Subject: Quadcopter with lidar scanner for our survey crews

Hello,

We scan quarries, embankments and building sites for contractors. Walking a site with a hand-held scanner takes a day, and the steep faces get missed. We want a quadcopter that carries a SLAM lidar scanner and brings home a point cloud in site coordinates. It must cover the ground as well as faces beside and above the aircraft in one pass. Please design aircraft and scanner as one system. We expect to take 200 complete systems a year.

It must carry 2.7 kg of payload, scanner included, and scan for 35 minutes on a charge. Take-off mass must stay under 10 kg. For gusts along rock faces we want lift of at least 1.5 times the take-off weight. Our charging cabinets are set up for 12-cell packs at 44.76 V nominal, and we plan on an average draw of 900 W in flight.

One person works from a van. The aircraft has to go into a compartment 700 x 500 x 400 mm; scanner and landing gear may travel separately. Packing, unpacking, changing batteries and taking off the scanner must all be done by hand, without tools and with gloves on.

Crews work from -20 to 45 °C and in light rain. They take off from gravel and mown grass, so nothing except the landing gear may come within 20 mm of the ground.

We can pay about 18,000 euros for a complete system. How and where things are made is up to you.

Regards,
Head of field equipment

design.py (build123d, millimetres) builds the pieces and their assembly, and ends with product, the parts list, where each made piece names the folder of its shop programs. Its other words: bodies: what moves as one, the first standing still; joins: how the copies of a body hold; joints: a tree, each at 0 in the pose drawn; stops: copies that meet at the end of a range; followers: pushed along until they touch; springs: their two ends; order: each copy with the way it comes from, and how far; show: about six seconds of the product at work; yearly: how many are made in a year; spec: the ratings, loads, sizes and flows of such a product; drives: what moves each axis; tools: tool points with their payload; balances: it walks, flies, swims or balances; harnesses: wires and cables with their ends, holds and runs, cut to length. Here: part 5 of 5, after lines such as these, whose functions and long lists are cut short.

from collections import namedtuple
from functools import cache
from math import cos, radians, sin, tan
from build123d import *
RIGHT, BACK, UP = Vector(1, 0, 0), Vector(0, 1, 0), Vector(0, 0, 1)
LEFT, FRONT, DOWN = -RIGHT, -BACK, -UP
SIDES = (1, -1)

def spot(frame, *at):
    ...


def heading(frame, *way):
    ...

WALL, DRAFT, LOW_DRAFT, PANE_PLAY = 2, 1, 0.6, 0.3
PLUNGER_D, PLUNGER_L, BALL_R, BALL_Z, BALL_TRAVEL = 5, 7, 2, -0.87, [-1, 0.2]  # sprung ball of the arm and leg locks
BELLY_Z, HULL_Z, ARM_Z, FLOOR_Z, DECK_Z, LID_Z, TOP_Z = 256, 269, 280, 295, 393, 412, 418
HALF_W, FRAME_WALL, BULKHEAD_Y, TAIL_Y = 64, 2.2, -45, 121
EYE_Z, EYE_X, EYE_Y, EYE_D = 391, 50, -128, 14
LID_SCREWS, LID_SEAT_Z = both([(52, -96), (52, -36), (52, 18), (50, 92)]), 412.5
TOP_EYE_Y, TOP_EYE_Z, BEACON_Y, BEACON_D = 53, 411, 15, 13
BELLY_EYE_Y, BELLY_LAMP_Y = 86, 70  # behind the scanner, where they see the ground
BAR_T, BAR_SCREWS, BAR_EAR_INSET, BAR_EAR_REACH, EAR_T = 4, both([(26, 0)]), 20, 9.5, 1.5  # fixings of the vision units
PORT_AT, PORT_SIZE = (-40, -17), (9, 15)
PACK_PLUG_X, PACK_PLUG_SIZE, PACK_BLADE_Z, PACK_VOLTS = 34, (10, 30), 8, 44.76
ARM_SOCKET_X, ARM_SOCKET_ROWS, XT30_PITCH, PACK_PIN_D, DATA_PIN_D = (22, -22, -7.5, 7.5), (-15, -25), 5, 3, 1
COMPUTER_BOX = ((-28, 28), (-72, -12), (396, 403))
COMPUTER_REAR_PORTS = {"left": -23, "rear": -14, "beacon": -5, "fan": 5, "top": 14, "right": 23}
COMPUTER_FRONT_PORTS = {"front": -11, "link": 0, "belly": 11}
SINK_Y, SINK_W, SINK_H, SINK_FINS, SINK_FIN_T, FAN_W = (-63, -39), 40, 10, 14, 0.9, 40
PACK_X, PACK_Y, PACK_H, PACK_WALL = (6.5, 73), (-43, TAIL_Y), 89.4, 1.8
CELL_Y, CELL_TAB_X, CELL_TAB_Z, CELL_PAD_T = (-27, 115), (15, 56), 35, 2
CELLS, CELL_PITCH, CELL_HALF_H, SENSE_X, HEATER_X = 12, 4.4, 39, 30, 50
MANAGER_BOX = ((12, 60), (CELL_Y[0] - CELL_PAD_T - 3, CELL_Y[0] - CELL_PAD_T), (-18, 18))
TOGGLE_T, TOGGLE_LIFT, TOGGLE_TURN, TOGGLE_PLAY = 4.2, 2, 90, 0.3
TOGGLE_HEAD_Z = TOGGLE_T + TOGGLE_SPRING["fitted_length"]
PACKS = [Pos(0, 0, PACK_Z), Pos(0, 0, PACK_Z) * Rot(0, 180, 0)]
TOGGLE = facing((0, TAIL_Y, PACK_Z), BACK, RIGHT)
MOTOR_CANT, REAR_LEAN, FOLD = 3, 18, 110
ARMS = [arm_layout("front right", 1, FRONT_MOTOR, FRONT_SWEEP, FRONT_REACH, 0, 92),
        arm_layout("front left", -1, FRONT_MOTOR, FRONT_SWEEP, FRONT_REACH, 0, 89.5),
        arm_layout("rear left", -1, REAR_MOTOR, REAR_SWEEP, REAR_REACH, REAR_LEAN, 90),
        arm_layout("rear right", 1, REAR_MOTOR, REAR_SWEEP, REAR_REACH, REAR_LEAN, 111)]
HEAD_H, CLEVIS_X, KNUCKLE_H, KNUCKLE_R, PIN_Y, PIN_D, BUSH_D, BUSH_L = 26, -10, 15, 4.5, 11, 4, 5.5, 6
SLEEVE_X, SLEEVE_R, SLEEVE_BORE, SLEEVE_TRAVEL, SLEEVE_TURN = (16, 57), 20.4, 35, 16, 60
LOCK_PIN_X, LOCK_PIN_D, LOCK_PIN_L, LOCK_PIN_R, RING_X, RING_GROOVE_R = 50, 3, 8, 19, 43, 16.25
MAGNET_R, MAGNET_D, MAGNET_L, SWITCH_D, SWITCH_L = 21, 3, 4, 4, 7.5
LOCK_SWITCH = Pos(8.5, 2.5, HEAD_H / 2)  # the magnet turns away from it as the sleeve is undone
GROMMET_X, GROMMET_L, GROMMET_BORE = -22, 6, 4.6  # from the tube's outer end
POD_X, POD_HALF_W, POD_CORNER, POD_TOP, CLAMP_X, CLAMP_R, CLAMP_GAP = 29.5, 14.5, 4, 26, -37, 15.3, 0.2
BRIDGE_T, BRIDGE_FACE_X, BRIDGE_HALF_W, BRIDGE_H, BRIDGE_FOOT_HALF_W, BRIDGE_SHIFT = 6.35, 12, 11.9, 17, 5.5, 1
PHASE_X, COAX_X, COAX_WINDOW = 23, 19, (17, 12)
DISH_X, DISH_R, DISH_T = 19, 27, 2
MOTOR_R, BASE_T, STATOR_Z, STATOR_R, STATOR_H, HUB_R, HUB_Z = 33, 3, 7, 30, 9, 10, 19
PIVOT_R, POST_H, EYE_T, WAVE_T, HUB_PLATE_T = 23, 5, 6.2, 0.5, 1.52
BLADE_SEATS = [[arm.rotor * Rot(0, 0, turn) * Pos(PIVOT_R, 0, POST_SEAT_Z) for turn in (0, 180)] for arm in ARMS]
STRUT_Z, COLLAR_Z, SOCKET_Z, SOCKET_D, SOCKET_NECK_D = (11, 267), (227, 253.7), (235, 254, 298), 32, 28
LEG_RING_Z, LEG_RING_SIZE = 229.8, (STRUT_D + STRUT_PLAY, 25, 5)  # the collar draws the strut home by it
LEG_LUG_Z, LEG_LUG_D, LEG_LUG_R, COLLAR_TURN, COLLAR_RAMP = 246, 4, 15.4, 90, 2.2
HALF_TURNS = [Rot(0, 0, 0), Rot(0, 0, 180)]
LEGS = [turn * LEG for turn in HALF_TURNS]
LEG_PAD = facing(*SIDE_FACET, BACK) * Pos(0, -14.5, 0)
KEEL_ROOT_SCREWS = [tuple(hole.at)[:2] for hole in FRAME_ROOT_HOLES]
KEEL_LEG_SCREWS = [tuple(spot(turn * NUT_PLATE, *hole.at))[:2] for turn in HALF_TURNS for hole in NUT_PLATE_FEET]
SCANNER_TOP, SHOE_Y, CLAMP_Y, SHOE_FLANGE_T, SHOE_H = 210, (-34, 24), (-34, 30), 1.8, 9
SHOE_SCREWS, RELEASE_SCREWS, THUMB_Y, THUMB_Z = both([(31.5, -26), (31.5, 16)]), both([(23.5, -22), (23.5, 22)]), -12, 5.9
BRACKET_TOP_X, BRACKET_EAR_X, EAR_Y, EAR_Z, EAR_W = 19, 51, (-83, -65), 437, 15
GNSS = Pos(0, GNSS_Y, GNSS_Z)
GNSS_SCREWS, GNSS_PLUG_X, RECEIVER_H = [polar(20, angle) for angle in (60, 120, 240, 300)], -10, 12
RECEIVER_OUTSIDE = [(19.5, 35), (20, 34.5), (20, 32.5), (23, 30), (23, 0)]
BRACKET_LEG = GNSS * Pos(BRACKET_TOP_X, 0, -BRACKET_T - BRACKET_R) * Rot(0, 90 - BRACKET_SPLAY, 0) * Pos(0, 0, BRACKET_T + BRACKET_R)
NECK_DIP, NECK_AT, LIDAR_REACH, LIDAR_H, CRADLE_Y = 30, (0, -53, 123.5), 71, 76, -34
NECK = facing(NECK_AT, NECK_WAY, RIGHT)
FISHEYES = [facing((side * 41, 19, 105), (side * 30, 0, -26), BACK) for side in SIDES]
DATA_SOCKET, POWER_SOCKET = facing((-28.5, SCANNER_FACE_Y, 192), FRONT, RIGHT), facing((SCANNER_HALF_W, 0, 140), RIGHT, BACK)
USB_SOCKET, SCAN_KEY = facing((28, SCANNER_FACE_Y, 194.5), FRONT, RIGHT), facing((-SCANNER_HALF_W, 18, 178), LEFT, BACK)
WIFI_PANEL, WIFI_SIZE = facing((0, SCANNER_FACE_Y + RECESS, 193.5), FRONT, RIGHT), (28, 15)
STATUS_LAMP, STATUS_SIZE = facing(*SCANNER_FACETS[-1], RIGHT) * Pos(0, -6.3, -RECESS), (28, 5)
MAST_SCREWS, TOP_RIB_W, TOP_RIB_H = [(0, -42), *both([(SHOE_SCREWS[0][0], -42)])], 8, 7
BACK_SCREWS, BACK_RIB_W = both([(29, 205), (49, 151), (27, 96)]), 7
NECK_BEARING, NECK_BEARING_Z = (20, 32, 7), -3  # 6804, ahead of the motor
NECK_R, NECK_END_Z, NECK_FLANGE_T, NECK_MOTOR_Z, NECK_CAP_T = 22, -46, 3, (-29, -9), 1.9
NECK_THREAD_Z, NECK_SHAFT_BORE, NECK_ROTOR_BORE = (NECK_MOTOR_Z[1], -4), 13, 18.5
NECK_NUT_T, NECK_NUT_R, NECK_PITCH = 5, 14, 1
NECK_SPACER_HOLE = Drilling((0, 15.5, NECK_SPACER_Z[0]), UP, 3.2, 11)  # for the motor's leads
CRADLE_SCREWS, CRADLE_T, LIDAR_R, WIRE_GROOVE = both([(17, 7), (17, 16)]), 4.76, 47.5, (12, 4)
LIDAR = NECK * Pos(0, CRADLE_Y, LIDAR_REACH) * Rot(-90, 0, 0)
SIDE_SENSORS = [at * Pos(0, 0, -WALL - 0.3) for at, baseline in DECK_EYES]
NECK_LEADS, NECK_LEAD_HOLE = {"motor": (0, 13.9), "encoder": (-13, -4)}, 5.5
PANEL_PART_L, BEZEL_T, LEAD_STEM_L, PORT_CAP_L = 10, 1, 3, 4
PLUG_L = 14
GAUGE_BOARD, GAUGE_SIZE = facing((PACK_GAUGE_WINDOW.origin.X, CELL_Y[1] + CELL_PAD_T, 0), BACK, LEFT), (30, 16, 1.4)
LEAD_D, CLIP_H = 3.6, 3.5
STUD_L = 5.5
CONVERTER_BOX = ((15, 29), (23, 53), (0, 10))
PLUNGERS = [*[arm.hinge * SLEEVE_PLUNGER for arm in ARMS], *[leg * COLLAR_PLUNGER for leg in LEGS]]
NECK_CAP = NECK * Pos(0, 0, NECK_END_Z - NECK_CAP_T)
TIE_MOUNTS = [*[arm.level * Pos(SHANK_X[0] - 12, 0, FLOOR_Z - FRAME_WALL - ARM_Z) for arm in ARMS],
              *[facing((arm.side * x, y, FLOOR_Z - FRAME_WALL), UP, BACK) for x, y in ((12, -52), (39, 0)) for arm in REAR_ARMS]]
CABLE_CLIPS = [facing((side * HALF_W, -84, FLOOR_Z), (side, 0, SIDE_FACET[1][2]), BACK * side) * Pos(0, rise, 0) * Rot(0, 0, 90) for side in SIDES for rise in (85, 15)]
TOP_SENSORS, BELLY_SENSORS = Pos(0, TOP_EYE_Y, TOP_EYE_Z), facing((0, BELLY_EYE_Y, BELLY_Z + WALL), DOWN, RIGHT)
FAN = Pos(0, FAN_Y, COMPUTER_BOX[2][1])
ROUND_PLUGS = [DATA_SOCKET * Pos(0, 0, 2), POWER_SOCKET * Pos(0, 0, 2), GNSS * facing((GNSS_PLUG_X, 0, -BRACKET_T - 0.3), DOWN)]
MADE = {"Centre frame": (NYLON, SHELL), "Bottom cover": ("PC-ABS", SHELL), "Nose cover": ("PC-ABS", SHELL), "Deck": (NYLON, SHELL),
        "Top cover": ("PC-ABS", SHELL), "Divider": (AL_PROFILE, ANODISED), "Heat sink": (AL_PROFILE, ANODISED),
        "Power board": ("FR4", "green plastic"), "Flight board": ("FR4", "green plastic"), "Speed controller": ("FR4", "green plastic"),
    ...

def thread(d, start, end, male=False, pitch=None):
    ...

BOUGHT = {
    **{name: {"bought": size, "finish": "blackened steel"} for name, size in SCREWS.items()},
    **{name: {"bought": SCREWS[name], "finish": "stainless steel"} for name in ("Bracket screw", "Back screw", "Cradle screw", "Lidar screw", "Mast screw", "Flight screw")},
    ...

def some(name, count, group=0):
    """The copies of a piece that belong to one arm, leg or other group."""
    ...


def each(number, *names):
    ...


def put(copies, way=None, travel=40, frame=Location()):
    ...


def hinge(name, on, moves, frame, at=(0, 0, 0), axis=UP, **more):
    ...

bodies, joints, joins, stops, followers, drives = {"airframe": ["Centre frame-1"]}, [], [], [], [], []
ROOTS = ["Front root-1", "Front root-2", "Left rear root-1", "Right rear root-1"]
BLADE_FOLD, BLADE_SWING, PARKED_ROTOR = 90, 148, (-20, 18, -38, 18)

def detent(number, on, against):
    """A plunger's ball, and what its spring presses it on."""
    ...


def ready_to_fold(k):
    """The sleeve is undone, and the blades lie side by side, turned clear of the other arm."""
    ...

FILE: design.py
# Frame and the boards in it
order = [put("Centre frame-1"), put(some("Insert", 4), DOWN), put(some("Tie mount", len(TIE_MOUNTS)), DOWN),
         put("Divider-1", UP, 120), put(some("Divider screw", 3), DOWN),
         {"group": "power board", "steps": [put("Power board-1"), put(some("Battery plug", 2), BACK)]},
         put("@power board", FRONT, 120), put(some("Board screw", 4), FRONT, 90),
         {"group": "flight board", "steps": [put("Flight board-1"), put(some("Board damper", 4), UP), put(some("Board damper", 4, 1), DOWN), put(some("Damper sleeve", 4), DOWN)]},
         put("@flight board", DOWN), put(some("Flight screw", 4), DOWN)]
joins += [*[[copy, "Centre frame-1", "press"] for copy in some("Insert", 4)], *[[copy, "Top cover-1", "press"] for copy in some("Insert", 4, 1)],
          *[[copy, "Centre frame-1", "glue"] for copy in some("Tie mount", len(TIE_MOUNTS)) + some("Cable clip", len(CABLE_CLIPS))],
          *[[copy, "Power board-1", "solder"] for copy in some("Battery plug", 2)]]
for k, turn in enumerate(HALF_TURNS):
    order += [{"group": f"leg socket {k + 1}", "steps": [put(f"Leg socket-{k + 1}"), put(f"Leg key-{k + 1}", FRONT, 35, turn)]},
              put(f"Nut plate-{k + 1}", FRONT, 40, turn * LEG_PAD), *[put(copies, UP, 30, turn * LEG_PAD) for copies in (f"@leg socket {k + 1}", some("Leg washer", 4, k), some("Leg screw", 4, k))]]

# Deck
order += [{"group": "deck", "steps": [
    put("Deck-1"),
    *[{"put": [copy], "path": [heading(at, 0, 0, -2.6), UP * 30]} for copy, at in zip(("Side sensors-1", "Side sensors-2", "Short sensors-1"), SIDE_SENSORS)],
    put(["Top sensors-1", "Beacon-1", "Accessory port-1", "Computer-1"], UP),
    put([*some("Sensor screw", 6), *some("Top sensor screw", 2), *some("Port screw", 2), *some("Computer screw", 4)], UP),
    put(["Heat sink-1", "Fan-1"], UP), put(some("Fan screw", 2), UP), put("Duct seal-1", UP)]},
    put("@deck", UP), put([*some("Deck screw", 4), "Divider screw-4", "Divider screw-5"], UP)]
joins += [["Beacon-1", "Deck-1", "glue"], ["Belly lamp-1", "Bottom cover-1", "glue"], ["Heat sink-1", "Computer-1", "glue"], ["Duct seal-1", "Fan-1", "glue"],
          *[[copy, "Top cover-1", "glue"] for copy in each(1, "Lid gasket", "Exhaust mesh", "Intake mesh")]]

# Arms, motors and propellers
for k, arm in enumerate(ARMS):
    n, name, root = k + 1, arm.name, ROOTS[k]
    tube = f"Front tube-{n}" if k < 2 else f"Rear tube-{n - 2}"
    end, liner, pin, lock_pin, o_ring, sleeve = each(n, "Hinge end", "Root liner", "Hinge pin", "Lock pin", "Sleeve ring", "Lock sleeve")
    grommet, saddle, cap, controller, bridge, pad, lens = each(n, "Tube grommet", "Motor saddle", "Mount cap", "Speed controller", "Heat bridge", "Controller pad", "Lamp lens")
    base, stator, magnets, bell, shaft, retainer, plate = each(n, "Motor base", "Stator", "Magnet ring", "Motor bell", "Motor shaft", "Shaft screw", "Hub plate")
    plunger, ball, magnet, sensor, brake, preload, shaft_spacer = each(n, "Plunger", "Plunger ball", "Lock magnet", "Lock sensor", "Hinge spring", "Motor spring", "Shaft spacer")
    bushes, outers, inners, posts, washers, pivots, motor_screws, bridge_screws = (some(piece, 2, k) for piece in (
        "Hinge bush", "Motor bearing outer", "Motor bearing inner", "Pivot post", "Wave washer", "Pivot screw", "Motor screw", "Bridge screw"))
    blades = some("CCW blade" if arm.spin > 0 else "CW blade", 2, k // 2)
    aerial = each(n, "Radio antenna", "Radome") if k < 2 else each(n - 2, "Antenna dish", "RTK antenna", "RTK cap")
    dish_screws = [] if k < 2 else some("Dish screw", 3, k - 2)
    bodies[f"{name} arm"] = [end, *bushes, lock_pin, o_ring, tube, grommet, saddle, cap, controller, bridge, pad, lens, base, stator, *outers, *aerial, *dish_screws,
                             plunger, brake, preload, *some("Clamp screw", 4, k), *motor_screws, *bridge_screws]
    bodies[f"{name} sleeve"] = [sleeve, magnet]
    bodies[f"{name} propeller"] = [bell, magnets, shaft, shaft_spacer, retainer, plate, *inners, *posts, *washers, *pivots]
    first = {**ready_to_fold(3 - k), f"{ARMS[3 - k].name} fold": FOLD} if k < 2 else {}
    # The sleeve locks the spread arm; the disc springs in the clevis brake the folded one
    joints += [hinge(f"{name} fold", "airframe", f"{name} arm", arm.hinge, (0, PIN_Y, 0), range=[0, FOLD], after={**first, **ready_to_fold(k)}, holds_by=[sleeve, root]),
               {**hinge(f"{name} lock", f"{name} arm", f"{name} sleeve", arm.hinge, (RING_X, 0, 0), RIGHT), "type": "turn-slide",
                "range": {"turn": [0, SLEEVE_TURN], "slide": [0, SLEEVE_TRAVEL]}, "after": {f"{name} lock.turn": SLEEVE_TURN}, "holds_by": [ball, sleeve]},
               hinge(f"{name} rotor", f"{name} arm", f"{name} propeller", arm.motor, (0, 0, STATOR_Z))]
    stops += [{"joint": f"{name} fold", "at": 0, "between": [end, root]}]
    detent(n, f"{name} arm", sleeve)
    drives += [{"joint": f"{name} rotor", "by": [stator, magnets], "rated": 0.7, "peak": 1.4, "speed": 28800}]
    for j, copy in enumerate(blades):
        bodies[f"{name} blade {j + 1}"] = [copy]
        joints += [hinge(f"{name} blade {j + 1}", f"{name} propeller", f"{name} blade {j + 1}", BLADE_SEATS[k][j], (0, 0, POST_H),
                         range=sorted((arm.spin * BLADE_FOLD, -arm.spin * BLADE_SWING)), holds_by=[washers[j], copy])]
    joins += [[pin, root, "press"], [liner, root, "glue"], [lock_pin, end, "press"], [tube, end, "glue"], [saddle, tube, "clamp"], [cap, tube, "clamp"],
              [grommet, tube, "glue"], [lens, cap, "glue"], [aerial[0], cap, "glue"], [aerial[1], cap if k < 2 else aerial[0], "glue"],
              [pad, bridge, "glue"], [stator, base, "glue"], [magnets, bell, "glue"], [shaft, bell, "press"],
              *[[copy, end, "press"] for copy in (*bushes, plunger)], [outers[1], base, "press"], [magnet, sleeve, "glue"], [sensor, root, "glue"]]
    order += [{"group": f"{name} fold", "steps": [
                  put(end), put(bushes[0], UP, 30, arm.hinge), put(bushes[1], DOWN, 30, arm.hinge), put([plunger, ball], UP, 15, PLUNGERS[k]), put(o_ring, RIGHT, 40, arm.hinge),
                  {**put(sleeve, RIGHT, 55, arm.hinge), "aside": {ball: heading(PLUNGERS[k], 0, 0, BALL_TRAVEL[0])}}, put(magnet, LEFT, 10, arm.hinge),
                  put(tube, RIGHT, 40, arm.hinge), put([lock_pin, brake], UP, 30, arm.hinge), put(root, LEFT, 50, arm.hinge), put([pin, sensor], UP, 40, arm.hinge),
                  put(liner, LEFT, 40, arm.hinge)]},
              put(f"@{name} fold", RIGHT, 50, arm.level), put(some("Root screw", 3, k), UP, 15), put(grommet, RIGHT, 40, arm.hinge),
              {"group": f"{name} bell", "steps": [put(bell), put(shaft, DOWN, 20, arm.motor), put(magnets, DOWN, 30, arm.motor)]},
              {"group": f"{name} bridge", "steps": [put(bridge), put(pad, RIGHT, 10, arm.tip)]},
              {"group": f"{name} motor", "steps": [
                  put(base), *[put(copies, UP, 25, arm.motor) for copies in ([outers[1], inners[1]], stator, f"@{name} bell")],
                  *[put(copies, DOWN, 20, arm.motor) for copies in (shaft_spacer, preload, [outers[0], inners[0]], retainer)],
                  *[put(copies, UP, 40, arm.tip) for copies in (saddle, motor_screws, controller)],
                  {"put": [f"@{name} bridge"], "path": [heading(arm.tip, -BRIDGE_SHIFT, 0, 0), heading(arm.tip, 0, 0, 6), heading(arm.tip, -6, 0, 0), heading(arm.tip, 0, 0, 50)]},
                  put(bridge_screws, UP, 30, arm.tip)]},
              put(f"@{name} motor", DOWN, 60, arm.tip),
              {"group": f"{name} cap", "steps": [put(cap), put(lens, RIGHT, 10, arm.tip)]},
              put(f"@{name} cap", UP, 60, arm.tip), put(some("Clamp screw", 4, k), UP, 25, arm.tip)]
    if k < 2:
        order += [put(copy, UP, 70, arm.tip) for copy in aerial]
    else:
        order += [{"group": f"{name} antenna", "steps": [put(aerial[0]), put(aerial[1], UP, 20, arm.tip), put(aerial[2], UP, 40, arm.tip), put(dish_screws, DOWN, 10, arm.tip)]},
                  put(f"@{name} antenna", UP, 60, arm.tip)]
    order += [put(copies, UP, 30, arm.motor) for copies in (posts, blades, washers, plate, pivots)]

# Keel and covers
order += [put("Keel plate-1", DOWN, 60), put(some("Keel screw", len(KEEL_ROOT_SCREWS + KEEL_LEG_SCREWS)), DOWN),
          {"group": "belly", "steps": [put("Bottom cover-1"), put(["Short sensors-2", "Belly lamp-1"], UP), put(some("Belly sensor screw", 2), DOWN)]},
          put("@belly", DOWN, 60), put(some("Belly screw", 4), DOWN),
          {"group": "nose", "steps": [put("Nose cover-1"), put("Front sensors-1", BACK, 50), put(some("Sensor screw", 2, 3), BACK)]}, put("@nose", FRONT, 60),
          put([*some("Nose screw", 2), *some("Apron screw", 2)], FRONT),
          {"group": "lid", "steps": [put("Top cover-1"), put(some("Insert", 4, 1), UP), put(each(1, "Lid gasket", "Exhaust mesh", "Intake mesh"), DOWN)]},
          put("@lid", UP), put(some("Lid screw", len(LID_SCREWS)), UP)]

# Scanner neck, lidar and housing
bodies["scanner head"] = [*each(1, "Neck shaft", "Neck bearing inner", "Tail bearing inner", "Neck nut", "Neck rotor", "Encoder ring", "Slip ring rotor", "Neck drum", "Cradle plate"),
                          *some("Drum screw", 4), *some("Cradle screw", 4), *some("Lidar screw", 3), *each(1, "Lidar base", "Lidar window", "Lidar cap")]
bodies["lidar rotor"], bodies["port cap"] = ["Lidar rotor-1"], ["Port cap-1"]
joints += [hinge("scanner neck", "airframe", "scanner head", NECK), hinge("lidar spin", "scanner head", "lidar rotor", LIDAR, (0, 0, LIDAR_H / 2)),
           {**hinge("port cap", "airframe", "port cap", USB_SOCKET), "type": "slide", "range": [0, 2 * PORT_CAP_L], "loose": True}]
drives += [{"joint": "scanner neck", "by": ["Neck stator-1", "Neck rotor-1"], "rated": 0.18, "peak": 0.4, "speed": 180},
           {"joint": "lidar spin", "by": ["Lidar base-1", "Lidar rotor-1"], "rated": 0.02, "peak": 0.05, "speed": 7200}]
joins += [*[[copy, "Neck housing-1", "press"] for copy in each(1, "Neck bearing outer", "Neck seal")],
          *[[copy, "Neck shaft-1", "press"] for copy in each(1, "Neck bearing inner", "Tail bearing inner")],
          *[[copy, "Neck housing-1", "glue"] for copy in each(1, "Neck stator", "Neck spacer")], ["Tail bearing outer-1", "Neck spacer-1", "glue"],
          *[[copy, "Neck shaft-1", "glue"] for copy in each(1, "Neck rotor", "Encoder ring", "Slip ring rotor")],
          *[[copy, "Neck cap-1", "glue"] for copy in each(1, "Encoder head", "Slip ring")], ["Scanner computer-1", "Scanner board-1", "solder"],
          ["Computer pad-1", "Back plate-1", "glue"],
          *[[copy, "Scanner housing-1", "glue"] for copy in some("Fisheye camera", 2) + each(1, "Status lamp", "Wi-Fi antenna")]]
order += [{"group": "neck cap", "steps": [put("Neck cap-1"), put(["Encoder head-1", "Neck grommet-1"], UP, 10, NECK), put(each(1, "Slip ring", "Slip ring rotor"), DOWN, 40, NECK)]},
          {"group": "neck", "steps": [
              put("Neck housing-1"), put("Neck ring-1", DOWN, 50, NECK), put(each(1, "Neck bearing outer", "Neck bearing inner"), DOWN, 50, NECK),
              put("Neck seal-1", UP, 10, NECK), put("Neck shaft-1", UP, 50, NECK),
              *[put(copy, DOWN, 45, NECK) for copy in (*each(1, "Neck nut", "Neck rotor", "Neck stator"), each(1, "Tail bearing outer", "Tail bearing inner"),
                                                       *each(1, "Neck spring", "Neck spacer", "Encoder ring"), "@neck cap", some("Neck cap screw", 3))]]},
          {"group": "scanner board", "steps": [put("Scanner board-1"), put("Scanner computer-1", BACK)]},
          {"group": "scanner back", "steps": [put("Back plate-1"), put(["Computer pad-1", "Back gasket-1"], FRONT), put("@scanner board", FRONT), put(some("Scanner board screw", 4), FRONT)]},
          {"group": "scanner", "steps": [
              put("Scanner housing-1"), put(some("Mast screw", len(MAST_SCREWS)), UP),
              *[put(f"{piece}-1", UP, 25, at) for piece, at in (("Data port", USB_SOCKET), ("Port cap", USB_SOCKET), ("Scan key", SCAN_KEY), ("Status lamp", STATUS_LAMP), ("Wi-Fi antenna", WIFI_PANEL))],
              *[put(copy, UP, 25, at) for copy, at in zip(some("Fisheye camera", 2) + some("Round socket", 2), (*FISHEYES, DATA_SOCKET, POWER_SOCKET))],
              *[{"put": [copy], "path": [heading(at, 0, 0, -14), BACK * 100]} for copy, at in zip(some("Socket nut", 2), (DATA_SOCKET, POWER_SOCKET))],
              *[put(copy, UP, 60, NECK) for copy in ("@neck", some("Neck screw", 4), "Neck drum-1", some("Drum screw", 4))],
              put("Cradle plate-1", UP, 60, NECK), put(some("Cradle screw", 4), DOWN, 20, LIDAR),
              put(each(1, "Lidar base", "Lidar window", "Lidar cap", "Lidar rotor"), UP, 110, NECK), put(some("Lidar screw", 3), DOWN, 20, LIDAR),
              put("@scanner back", BACK), put(some("Back screw", len(BACK_SCREWS)), BACK), put("Release shoe-1", UP), put(some("Shoe screw", len(SHOE_SCREWS)), UP)]}]

# Damped mount, and the antenna bracket on the deck
order += [{"group": "mount", "steps": [
              put("Release clamp-1"), put("Stop pin-1", UP), put("Lower plate-1", UP), put(some("Release screw", 4), UP), put(some("Isolator", 4), UP),
              put(some("Isolator screw", 8), DOWN), put("Upper plate-1", UP), put(some("Upper screw", 8), UP)]},
          put("@mount", DOWN), put(some("Payload screw", 4), DOWN, 16), put("@scanner", FRONT, 120), put("Thumb screw-1", LEFT, 12),
          {"group": "RTK module", "steps": [
              put("Receiver housing-1"), put("Helical antenna-1", UP), put("Receiver-1", DOWN), put("Antenna bracket-1", DOWN),
              put(some("Receiver screw", 4), DOWN), put("Converter-1", UP, 20, BRACKET_LEG), put(some("Converter screw", 2), UP, 10, BRACKET_LEG),
              put(some("Converter nut", 2), DOWN, 10, BRACKET_LEG)]},
          put("@RTK module", UP), put(some("Bracket screw", 4), UP, 12), put("Accessory plug-1", UP),
          *[put(copy, UP, 10, at) for copy, at in zip(some("Round plug", 3) + some("Cable clip", len(CABLE_CLIPS)), ROUND_PLUGS + CABLE_CLIPS)]]
joins += [["Stop pin-1", "Release clamp-1", "press"], ["Receiver-1", "Receiver housing-1", "glue"], ["Accessory plug-1", "Accessory port-1", "press"],
          *[[plug, socket, "press"] for plug, socket in zip(some("Round plug", 3), (*some("Round socket", 2), "Receiver-1"))]]

# Legs; each skid is bonded to its strut on the aircraft, which sets it fore and aft
for k, leg in enumerate(LEGS):
    name, number = f"leg {k + 1}", len(ARMS) + k + 1
    socket, collar, strut, strut_ring, tee, skid = each(k + 1, "Leg socket", "Leg collar", "Strut", "Leg ring", "Skid tee", "Skid tube")
    plunger, ball = each(number, "Plunger", "Plunger ball")
    soft = [*zip(some("Skid foam", 2, k), SIDES), *zip(some("Skid cap", 2, k), SIDES)]
    bodies[name], bodies[f"{name} collar"] = [strut, strut_ring, tee, skid, *[copy for copy, side in soft]], [collar, plunger]
    joints += [{**hinge(name, "airframe", name, leg, (0, 0, SOCKET_Z[1]), DOWN), "type": "slide", "range": [0, 40], "comes_out": True, "lifted": True,
                "after": {f"{name} lock": COLLAR_TURN}, "holds_by": [collar, socket]},
               hinge(f"{name} lock", name, f"{name} collar", leg, (0, 0, LEG_RING_Z), range=[0, COLLAR_TURN], holds_by=[ball, socket])]
    stops += [{"joint": name, "at": 0, "between": [strut, socket]}]
    detent(number, f"{name} collar", socket)
    joins += [[f"Leg key-{k + 1}", socket, "glue"], [strut_ring, strut, "glue"], [plunger, collar, "glue"], [strut, tee, "glue"], [skid, tee, "glue"],
              *[[copy, skid, "press"] for copy, side in soft]]
    order += [{"group": f"strut {k + 1}", "steps": [put(strut), put(strut_ring, UP, 45, leg)]}, put(f"@strut {k + 1}", DOWN, 40, leg),
              {**put(collar, DOWN, 250, leg), "turn": {"at": leg.position, "axis": heading(leg, *UP), "angle": COLLAR_TURN}},
              put([plunger, ball], DOWN, 10, PLUNGERS[number - 1]),
              {"group": f"skid {k + 1}", "steps": [put(tee), put(skid, BACK, 200, leg), *[put(copy, BACK * side, 150, leg) for copy, side in soft]]},
              put(f"@skid {k + 1}", DOWN, 40, leg)]

# Batteries and their toggle
bodies["toggle"] = ["Toggle-1"]
joints += [{**hinge("battery toggle", "airframe", "toggle", TOGGLE), "type": "turn-slide", "range": {"turn": [0, TOGGLE_TURN], "slide": [0, TOGGLE_LIFT]},
            "after": {"battery toggle.slide": TOGGLE_LIFT}, "holds_by": ["Toggle pin-1", "Toggle-1"]}]
joins += [[copy, "Divider-1", "press"] for copy in some("Toggle pin", 2)]
springs = [{"copy": "Toggle spring-1", "from": ["toggle", spot(TOGGLE, 0, 0, TOGGLE_T)], "to": ["airframe", spot(TOGGLE, 0, 0, TOGGLE_HEAD_Z)]}]
for k, pack in enumerate(PACKS):
    case, lid, window, cells, manager, gauge = each(k + 1, "Battery case", "Battery lid", "Gauge window", "Cell stack", "Battery manager", "Battery gauge")
    pads, swell_pads, edge_pads = (some(piece, 2, k) for piece in ("Cell pad", "Swell pad", "Edge pad"))
    bodies[f"battery {k + 1}"] = [case, lid, window, cells, manager, gauge, *pads, *swell_pads, *edge_pads]
    joints += [{"name": f"battery {k + 1}", "type": "slide", "on": "airframe", "moves": f"battery {k + 1}", "at": spot(pack, PACK_X[0], 0, 0), "axis": BACK,
                "range": [0, 170], "comes_out": True, "after": {"battery toggle.turn": TOGGLE_TURN}, "holds_by": ["Toggle-1", case]}]
    joins += [[lid, case, "glue"], [window, case, "glue"], [cells, lid, "glue"], *[[copy, cells, "glue"] for copy in pads + swell_pads + edge_pads],
              [manager, pads[0], "glue"], [manager, case, "glue"], [gauge, pads[1], "glue"]]
    order += [{"group": f"battery {k + 1}", "steps": [
                  put(lid), put(cells, RIGHT, 20, pack), put(pads[0], FRONT, 20), put(pads[1], BACK, 20), put(gauge, BACK, 20), put(manager, RIGHT, 70, pack),
                  put(swell_pads, RIGHT, 20, pack), *[put(copy, UP * side, 20, pack) for copy, side in zip(edge_pads, SIDES)], put(case, RIGHT, 70, pack), put(window, BACK, 10)]},
              put(f"@battery {k + 1}", BACK, 190)]
order += [put(copies, BACK, 30) for copies in (some("Toggle pin", 2), *each(1, "Toggle", "Toggle spring", "Toggle post", "Toggle screw"))]

# ======== Wiring
# VBAT   44.76 V, 20 A in hover: two batteries, each behind its own switch, fuse and ideal diode, with a return for braking; power board J3 to J6 (20 A fuse each); the speed controllers
# +24V   1.3 A, on its own input fuse and a 2 A outlet fuse: power board J13; accessory port; converter (10.8 V, 2.3 A); scanner board J1
# +12V   1.7 A, on its own input fuse: power board J12 and J14, each fused; computer (which gives 5 V to the six sensor units, beacon and fan) and belly lamp
# +5V    0.2 A, from a converter of its own on VBAT and from a second on +12V, joined by diodes: power board J11; flight board, whose outputs
#        M1 to M4 go back through J7 to J10 to the speed controllers. The arms' lock sensors hang on J7 to J10, each behind a resistor.
# Each lift motor hangs on J3 of its speed controller, which measures and limits its current. The scanner board drives the neck motor (J5),
# reads its encoder (J6), the cameras (J3, J4) and the key (J8), feeds the receiver (J2) and the status lamp (J9), reaches the lidar through
# the slip ring (J7), and gives out its data by USB (J10) and Wi-Fi (J11).
# Each battery's manager watches every cell and the thermistor, drives the heater, and reports by SMBus; the key on its gauge works its switch.


def socket_on(board, ref, **more):
    return {"board": board, "ref": ref, **more}


def end_on(copy, by, at, out, frame=Location(), row=None, **more):
    return {"on": copy, "by": by, "at": spot(frame, *at), "out": heading(frame, *out), **({"row": heading(frame, *row)} if row is not None else {}), **more}


def passing(frame, at, along, **how):
    return {"at": spot(frame, *at), "along": heading(frame, *along), **how}


def tie(n):
    return passing(TIE_MOUNTS[n - 1], (0, 0, ARM_Z - FLOOR_Z + FRAME_WALL), RIGHT, tie=f"Tie mount-{n}")


def clip(n):
    return passing(CABLE_CLIPS[n - 1], (0, 0, CLIP_H), RIGHT, by=f"Cable clip-{n}")


def colour(net, pin):
    return "black" if net == "GND" else "red" if net[0] in "+V" and net != "VSENSE" else ("white", "yellow", "green", "blue")[pin % 4]


def pin_to_pin(nets, size, amps, a="a", b="b"):
    return [[net, f"{a}.{pin}", f"{b}.{pin}", f"{size} {colour(net, pin)}", amps if colour(net, pin) in ("red", "black") or net[:2] == "PH" else 0.01]
            for pin, net in enumerate(nets.split(), 1)]


def taped(x, y):
    return passing(Location(), (x, y, BELLY_Z + WALL + 1.1), BACK, by="tape", on="Bottom cover-1")


def loom(name, after, a, b, way, nets, amps, size="AWG28 PTFE", cover="twisted", **holds):
    """Loose wires from one end to the other."""
    return {"name": name, "after": after, "ends": {"a": a, "b": b}, "holds": holds,
            "runs": [{"via": ["a", *way, "b"], **({"cover": cover} if cover else {})}], "wires": pin_to_pin(nets, size, amps)}


def lead(name, a, b, way, kind, nets, amps, **holds):
    """A sheathed lead of the mounting kit."""
    cores = [[net, str(pin), str(pin), colour(net, pin), amps] for pin, net in enumerate(nets.split(), 1)]
    return {"name": name, "ends": {"a": a, "b": b}, "holds": holds, "runs": [["a", *way, "b"]],
            "cables": [{"kind": kind, "d": LEAD_D, "from": "a", "to": "b", "cores": cores}]}


def computer_port(name, by="JST SH 4", **more):
    ports, y, out = (COMPUTER_FRONT_PORTS, COMPUTER_BOX[1][0], FRONT) if name in COMPUTER_FRONT_PORTS else (COMPUTER_REAR_PORTS, COMPUTER_BOX[1][1], BACK)
    return end_on("Computer-1", by, (ports[name], y, sum(COMPUTER_BOX[2]) / 2), out, row=RIGHT, keyed="by length and label", **more)


ARM_AMPS, PHASE_AMPS = 9.3, 7.8  # at the lift drives' rated torque and speed
harnesses = []
for k, arm in enumerate(ARMS):
    n, x, controller, pod = k + 1, ARM_SOCKET_X[k], f"Speed controller-{k + 1}", f"@{arm.name} motor"
    radio_x = arm.side * (24 if k < 2 else 18)
    ties = {"root": tie(n)} if k < 2 else {"window": tie(n + 2), "waist": tie(n + 4), "root": tie(n)}
    trunk = [33] if k < 2 else [47, "window", 70, (arm.side * 25, -29, 272), "waist", 105, (arm.side * 35, 29, 272)]
    harnesses += [{
        "name": f"{arm.name.capitalize()} arm", "after": f"Root screw-{3 * n}",
        "ends": {"feed": socket_on("Power board-1", f"J{2 + n}", keyed="by label"), "signal": socket_on("Power board-1", f"J{6 + n}", keyed="by label", fitted_in_place=True),
                 "radio": end_on("Computer-1", "U.FL", (radio_x, -68, COMPUTER_BOX[2][1]), UP, exit=FRONT, keyed="by label"),
                 "lock": end_on(f"Lock sensor-{n}", "lead", (-SWITCH_D / 2, 0, 1 - SWITCH_L), LEFT, arm.hinge * LOCK_SWITCH),
                 "supply": socket_on(controller, "J1", out=heading(arm.tip, *LEFT), after=pod), "throttle": socket_on(controller, "J2", after=pod),
                 "aerial": end_on(f"Radio antenna-{n}" if k < 2 else f"RTK antenna-{n - 2}", "U.FL", (COAX_X, 0, POD_TOP + DISH_T), DOWN, arm.tip, exit=heading(arm.tip, *LEFT))},
        "holds": {"bay": passing(Location(), (x, -90, 303), DOWN), **ties,
                  "tube": passing(arm.tip, (GROMMET_X, 0, 0), RIGHT, by=f"Tube grommet-{n}", after=f"Tube grommet-{n}")},
        "runs": [["feed", 34, "bay"], ["signal", 32, "bay"], ["radio", 120, (radio_x, -88, 392), "bay"], {"via": ["bay", *trunk, "root"], "cover": "twisted"},
                 ["root", 61, spot(arm.hinge, CLEVIS_X, -2, 2.6), "lock"], {"via": ["root", 375 if k < 2 else 342, "tube"], "cover": "braid"},
                 ["tube", 34, "supply"], ["tube", 32, "throttle"], ["tube", 88, spot(arm.tip, 3, 4, 5), spot(arm.tip, 10, 0, 22), "aerial"]],
        "wires": [[f"ARM{n}>VIN", "feed.2", "supply.1", "AWG16 PTFE red", ARM_AMPS], ["GND", "feed.1", "supply.2", "AWG16 PTFE black", ARM_AMPS],
                  *pin_to_pin(f"M{n}>SIG TLM GND", "AWG28 PTFE", 0.01, "signal", "throttle"),
                  *[[net, f"signal.{pin + 3}", f"lock.{pin}", f"AWG30 PTFE {colour(net, pin)}", 0.002] for pin, net in enumerate((f"VLOCK{n}", f"LOCK{n}", "GND"), 1)]],
        "cables": [{"kind": "coax", "d": 1.13, "from": "radio", "to": "aerial"}]},
        loom(f"{arm.name.capitalize()} motor", controller, socket_on(controller, "J3", out=heading(arm.tip, *RIGHT)),
             end_on(f"Stator-{n}", "lead", (PHASE_X, 0, STATOR_Z - 3), DOWN, arm.motor, BACK, pitch=3), [15], "PHA PHB PHC", PHASE_AMPS, "AWG16 PTFE", None)]

for n, pack in enumerate(PACKS, 1):
    for net, x in zip(("VBAT", "GND"), CELL_TAB_X):
        tab = pack * Pos(x, sum(MANAGER_BOX[1]) / 2, 0)
        harnesses += [loom(f"Battery {n} {net}", f"Battery manager-{n}", end_on(f"Cell stack-{n}", "weld", (0, 0, CELL_TAB_Z), DOWN, tab),
                           end_on(f"Battery manager-{n}", "solder", (0, 0, MANAGER_BOX[2][1]), UP, tab), [15], net, 2 * ARM_AMPS, "AWG12 silicone", None)]
    for name, x, by, nets, amps, size, length in (("sense", SENSE_X, "JST SH 15", " ".join(f"CELL{tap}" for tap in range(CELLS + 1)) + " NTC1 NTC2", 0.1, "AWG30 PTFE", 15),
                                                  ("heater", HEATER_X, "solder", "VHEAT GND", 1, "AWG26 PTFE", 17)):
        tab = pack * Pos(x, sum(MANAGER_BOX[1]) / 2, 0)
        harnesses += [loom(f"Battery {n} {name}", f"Battery manager-{n}", end_on(f"Cell stack-{n}", "lead", (0, 0, -CELL_TAB_Z), UP, tab, RIGHT, pitch=1),
                           end_on(f"Battery manager-{n}", by, (0, 0, MANAGER_BOX[2][0]), DOWN, tab, RIGHT), [length], nets, amps, size, "bonded")]
    x, ends_y = GAUGE_BOARD.position.X, (GAUGE_BOARD.position.Y + GAUGE_SIZE[2] / 2, sum(MANAGER_BOX[1]) / 2)
    harnesses += [{"name": f"Battery {n} gauge", "after": f"Battery manager-{n}", "wires": pin_to_pin("+3V3 SDA SCL GND", "AWG30 PTFE", 0.02),
                   "ends": {"a": end_on(f"Battery gauge-{n}", "solder", (x, ends_y[0], GAUGE_SIZE[1] / 2), UP, pack, RIGHT, pitch=1.2),
                            "b": end_on(f"Battery manager-{n}", "solder", (x, ends_y[1], MANAGER_BOX[2][1]), UP, pack, RIGHT, pitch=1.2)},
                   "runs": [{"via": ["a", 201, *[spot(pack, x, y, 40.5) for y in ends_y], "b"], "cover": "bonded", "dressed": True}]}]

USB, FLIGHT_LINK = "+5V USB_N USB_P GND", "+5V GND M1 M2 M3 M4 TLM TX RX VSENSE LOCKS SCL1 SDA1 SCL2 SDA2"
harnesses += [
    loom("Flight link", "Flight screw-1", socket_on("Power board-1", "J11"), socket_on("Flight board-1", "J1"),
         [103, (0, -72, 294), (0, -55, 270)], FLIGHT_LINK, 0.2, cover="sleeve"),
    loom("Computer link", "@deck", socket_on("Power board-1", "J12"), computer_port("link", "JST SH 6"), [50, (0, -88, 392)], "+12V_PC +12V_PC TX RX GND GND", 0.75),
    loom("Accessory feed", "@deck", socket_on("Power board-1", "J13"),
         end_on("Accessory port-1", "lead", (0, -PORT_SIZE[1] / 2, DECK_Z + 8), FRONT, Pos(*PORT_AT), RIGHT, pitch=2),
         [135, (-39, -72, 401), (-31, -88, 392)], "+24V GND", 1.3, "AWG24 silicone"),
    loom("Left sensors", "Fan-1", computer_port("left"), end_on("Side sensors-2", "lead", (25, 0, -4), DOWN, SIDE_SENSORS[1]), [55], USB, 0.2),
    loom("Right sensors", "Fan-1", computer_port("right"), end_on("Side sensors-1", "lead", (25, 0, -4), DOWN, SIDE_SENSORS[0]), [55], USB, 0.2),
    loom("Rear sensors", "Fan-1", computer_port("rear"), end_on("Short sensors-1", "lead", (14, 0, -4), DOWN, SIDE_SENSORS[2]), [130], USB, 0.2),
    loom("Top sensors", "Fan-1", computer_port("top"), end_on("Top sensors-1", "lead", (14, -7.2, -2), FRONT, TOP_SENSORS), [60], USB, 0.2),
    loom("Beacon", "Fan-1", computer_port("beacon", "JST SH 2"), end_on("Beacon-1", "lead", (0, BEACON_Y - BEACON_D / 2 - 2, DECK_Z + 5), FRONT), [18], "+5V GND", 0.2),
    loom("Fan", "Fan-1", computer_port("fan", "JST SH 2"), end_on("Fan-1", "lead", (10, FAN_W / 2, 7), BACK, FAN), [30], "+5V GND", 0.16),
    loom("Front sensors", "@nose", computer_port("front"), end_on("Front sensors-1", "lead", (8, -106, EYE_Z), BACK), [75], USB, 0.4),
    loom("Belly sensors", "Belly sensor screw-1", computer_port("belly", after="@belly"), end_on("Short sensors-2", "lead", (14, EYE_D / 2 + 0.2, -BAR_T / 2), BACK, BELLY_SENSORS),
         [105, (14, -88, 392), (34, -86, 372), "bay", 130, (22, -86, 298), (14, -84, 268), "front", 101, "rear", 40], USB, 0.2,
         bay=passing(Location(), (60.3, -86, 345), DOWN, by="tape", on="Centre frame-1", after="@belly"), front=taped(14, -60), rear=taped(14, 40)),
    loom("Belly lamp", "Belly sensor screw-1", socket_on("Power board-1", "J14", after="@belly"),
         end_on("Belly lamp-1", "lead", (0, BELLY_LAMP_Y - BEACON_D / 2 - 2, BELLY_Z + WALL + 2), FRONT),
         [75, (18, -75, 285), "front", 101, "rear", 23], "+12V_LAMP GND", 0.17, front=taped(20, -60), rear=taped(0, 40)),

    loom("Scanner supply", "Neck screw-1", socket_on("Scanner board-1", "J1"), end_on("Round socket-2", "solder", (0, 0, -12), DOWN, POWER_SOCKET, RIGHT, pitch=3),
         [80], "VIN GND", 2.3, "AWG22 silicone"),
    loom("Scanner data", "Neck screw-1", socket_on("Scanner board-1", "J2"), end_on("Round socket-1", "solder", (0, 0, -12), DOWN, DATA_SOCKET, RIGHT, pitch=1.4),
         [120], "+5V GNSS_TX GNSS_RX PPS GND", 0.2),
    *[loom(f"Camera {n}", "Neck screw-1", socket_on("Scanner board-1", f"J{2 + n}", keyed="by side"), end_on(f"Fisheye camera-{n}", "lead", (0, 0, -14), DOWN, at),
           [66], f"+5V USB{n}_N USB{n}_P GND", 0.2) for n, at in enumerate(FISHEYES, 1)],
    loom("Scan key", "Neck screw-1", socket_on("Scanner board-1", "J8"), end_on("Scan key-1", "lead", (0, 0, -PANEL_PART_L), DOWN, SCAN_KEY), [70], "KEY GND", 0.01),
    loom("Status lamp", "Neck screw-1", socket_on("Scanner board-1", "J9", fitted_in_place=True), end_on("Status lamp-1", "lead", (0, 0, -LEAD_STEM_L), DOWN, STATUS_LAMP),
         [137], "RED GREEN GND", 0.01),
    loom("Data port", "Neck screw-1", socket_on("Scanner board-1", "J10"), end_on("Data port-1", "lead", (0, 0, -PANEL_PART_L), DOWN, USB_SOCKET),
         [135], "VBUS USB3_N USB3_P GND", 0.01),
    {"name": "Wi-Fi pigtail", "after": "Neck screw-1", "runs": [["a", 142, "b"]], "cables": [{"kind": "coax", "d": 1.13, "from": "a", "to": "b"}],
     "ends": {"a": socket_on("Scanner board-1", "J11", exit=RIGHT), "b": end_on("Wi-Fi antenna-1", "lead", (0, 0, -LEAD_STEM_L), DOWN, WIFI_PANEL)}},
    loom("Neck motor", "Neck screw-1", socket_on("Scanner board-1", "J5", fitted_in_place=True), end_on("Neck stator-1", "lead", NECK_SPACER_HOLE.at, DOWN, NECK),
         [110, spot(NECK_CAP, *NECK_LEADS["motor"], 0)], "PHA PHB PHC", 0.9, "AWG26 PTFE"),
    loom("Neck encoder", "Neck screw-1", socket_on("Scanner board-1", "J6", fitted_in_place=True), end_on("Encoder head-1", "lead", (*NECK_LEADS["encoder"], NECK_END_Z), DOWN, NECK),
         [94], "+5V SCK MISO CS_ENC GND", 0.05, cover="sleeve"),
    loom("Slip ring", "Neck screw-1", socket_on("Scanner board-1", "J7"), end_on("Slip ring-1", "lead", (0, 0, -1.5), DOWN, NECK_CAP),
         [92], "VSYS VSYS TXP TXN RXP RXN GND GND", 0.5),
    # Rain reaches the drum's groove: the plug is potted in its socket with silicone before the lidar is seated
    loom("Lidar", "Lidar base-1", end_on("Slip ring rotor-1", "lead", (0, 0, 26), UP, NECK_CAP), end_on("Lidar base-1", "JST SH 8", (0, LIDAR_R + 2.8, 13), UP, LIDAR, RIGHT),
         [65, spot(NECK, 0, 0, 12), spot(NECK, 0, -10, 20.5)], "VSYS VSYS TXP TXN RXP RXN GND GND", 0.5, "AWG30 PTFE"),

    {"name": "Antenna pigtail", "after": "Helical antenna-1", "runs": [["a", 66, spot(GNSS, -4, -9, 20), spot(GNSS, -12, 2, 17), spot(GNSS, 0, 12, 15), "b"]],
     "ends": {"a": end_on("Helical antenna-1", "lead", (0, 0, RECEIVER_OUTSIDE[0][1] - STUD_L), DOWN, GNSS),
              "b": end_on("Receiver-1", "U.FL", (10, -3, RECEIVER_H), UP, GNSS, exit=BACK)},
     "cables": [{"kind": "coax", "d": 1.13, "from": "a", "to": "b"}]},
    lead("Converter lead", end_on("Accessory port-1", "USB-C", (*PORT_AT, TOP_Z + 28), UP, drawn="Accessory plug-1"),
         end_on("Converter-1", "mould", (22, CONVERTER_BOX[1][1], 5), BACK, BRACKET_LEG), [100, (0, -8, 462)], "2x0.5 flex cable", "+24V GND", 1.3),
    lead("Scanner lead", end_on("Converter-1", "mould", (22, CONVERTER_BOX[1][0], 6.5), FRONT, BRACKET_LEG),
         end_on("Round socket-2", "push-pull 2", (0, 0, PLUG_L), UP, ROUND_PLUGS[1], drawn="Round plug-2"),
         [98, (62, -75, 425), "upper", 70.3, "lower", 203, (68, -55, 250), (90, 0, 155)], "2x0.5 flex cable", "VIN GND", 2.3, upper=clip(1), lower=clip(2)),
    lead("Receiver lead", end_on("Receiver-1", "push-pull 5", (0, 0, PLUG_L), UP, ROUND_PLUGS[2], drawn="Round plug-3", fitted_in_place=True),
         end_on("Round socket-1", "push-pull 5", (0, 0, PLUG_L), UP, ROUND_PLUGS[0], drawn="Round plug-1"),
         [116, (-BRACKET_EAR_X, EAR_Y[0], EAR_Z), "upper", 70.3, "lower", 139, (-68, -70, 255), (-35, -82, 200)], "5x0.08 flex cable", "+5V GNSS_TX GNSS_RX PPS GND", 0.2,
         upper=clip(3), lower=clip(4))]


def flying(rotor_turns, neck_angle):
    return {**{f"{arm.name} rotor": -arm.spin * 360 * rotor_turns for arm in ARMS}, "scanner neck": neck_angle, "lidar spin": 4 * neck_angle}


pieces = {name: {"folder": name.lower().replace(" ", "_"), "material": material, "finish": finish} for name, (material, finish) in MADE.items()}
pieces["Neck shaft"]["threads"] = [thread(NECK_BEARING[0], (0, 0, NECK_THREAD_Z[0]), (0, 0, NECK_THREAD_Z[1]), True, NECK_PITCH)]
pieces["Neck nut"]["threads"] = [thread(NECK_BEARING[0], (0, 0, 0), (0, 0, -NECK_NUT_T), pitch=NECK_PITCH)]

product = {
    "name": "Survey quadcopter with SLAM lidar scanner",
    "yearly": 200,  # complete survey systems: aircraft, scanner and kit
    "pieces": {**pieces, **BOUGHT},
    "bodies": bodies, "joins": joins, "joints": joints, "stops": stops, "followers": followers, "springs": springs,
    "drives": drives, "order": order, "harnesses": harnesses,
    "tools": [{"on": "Release clamp-1", "at": [0, 0, SCANNER_TOP], "payload_kg": 2.7}],  # the aircraft's whole payload, of which the scanner is a part
    "balances": True,
    "show": [{"light": True, "seconds": 0.5}, {"move": flying(1, 90), "seconds": 1.5}, {"move": flying(9, 720), "seconds": 4, "steady": True}],
    "spec": {"grams": 8700, "volts": PACK_VOLTS, "watts": 900, "run_hours": 0.58,
             "loads": [*[{"on": copy, "newtons": 40, "way": [0, 0, 1]} for copy in some("Motor base", 4)], {"on": "Release shoe-1", "newtons": 27, "way": [0, 0, -1]}]},
}
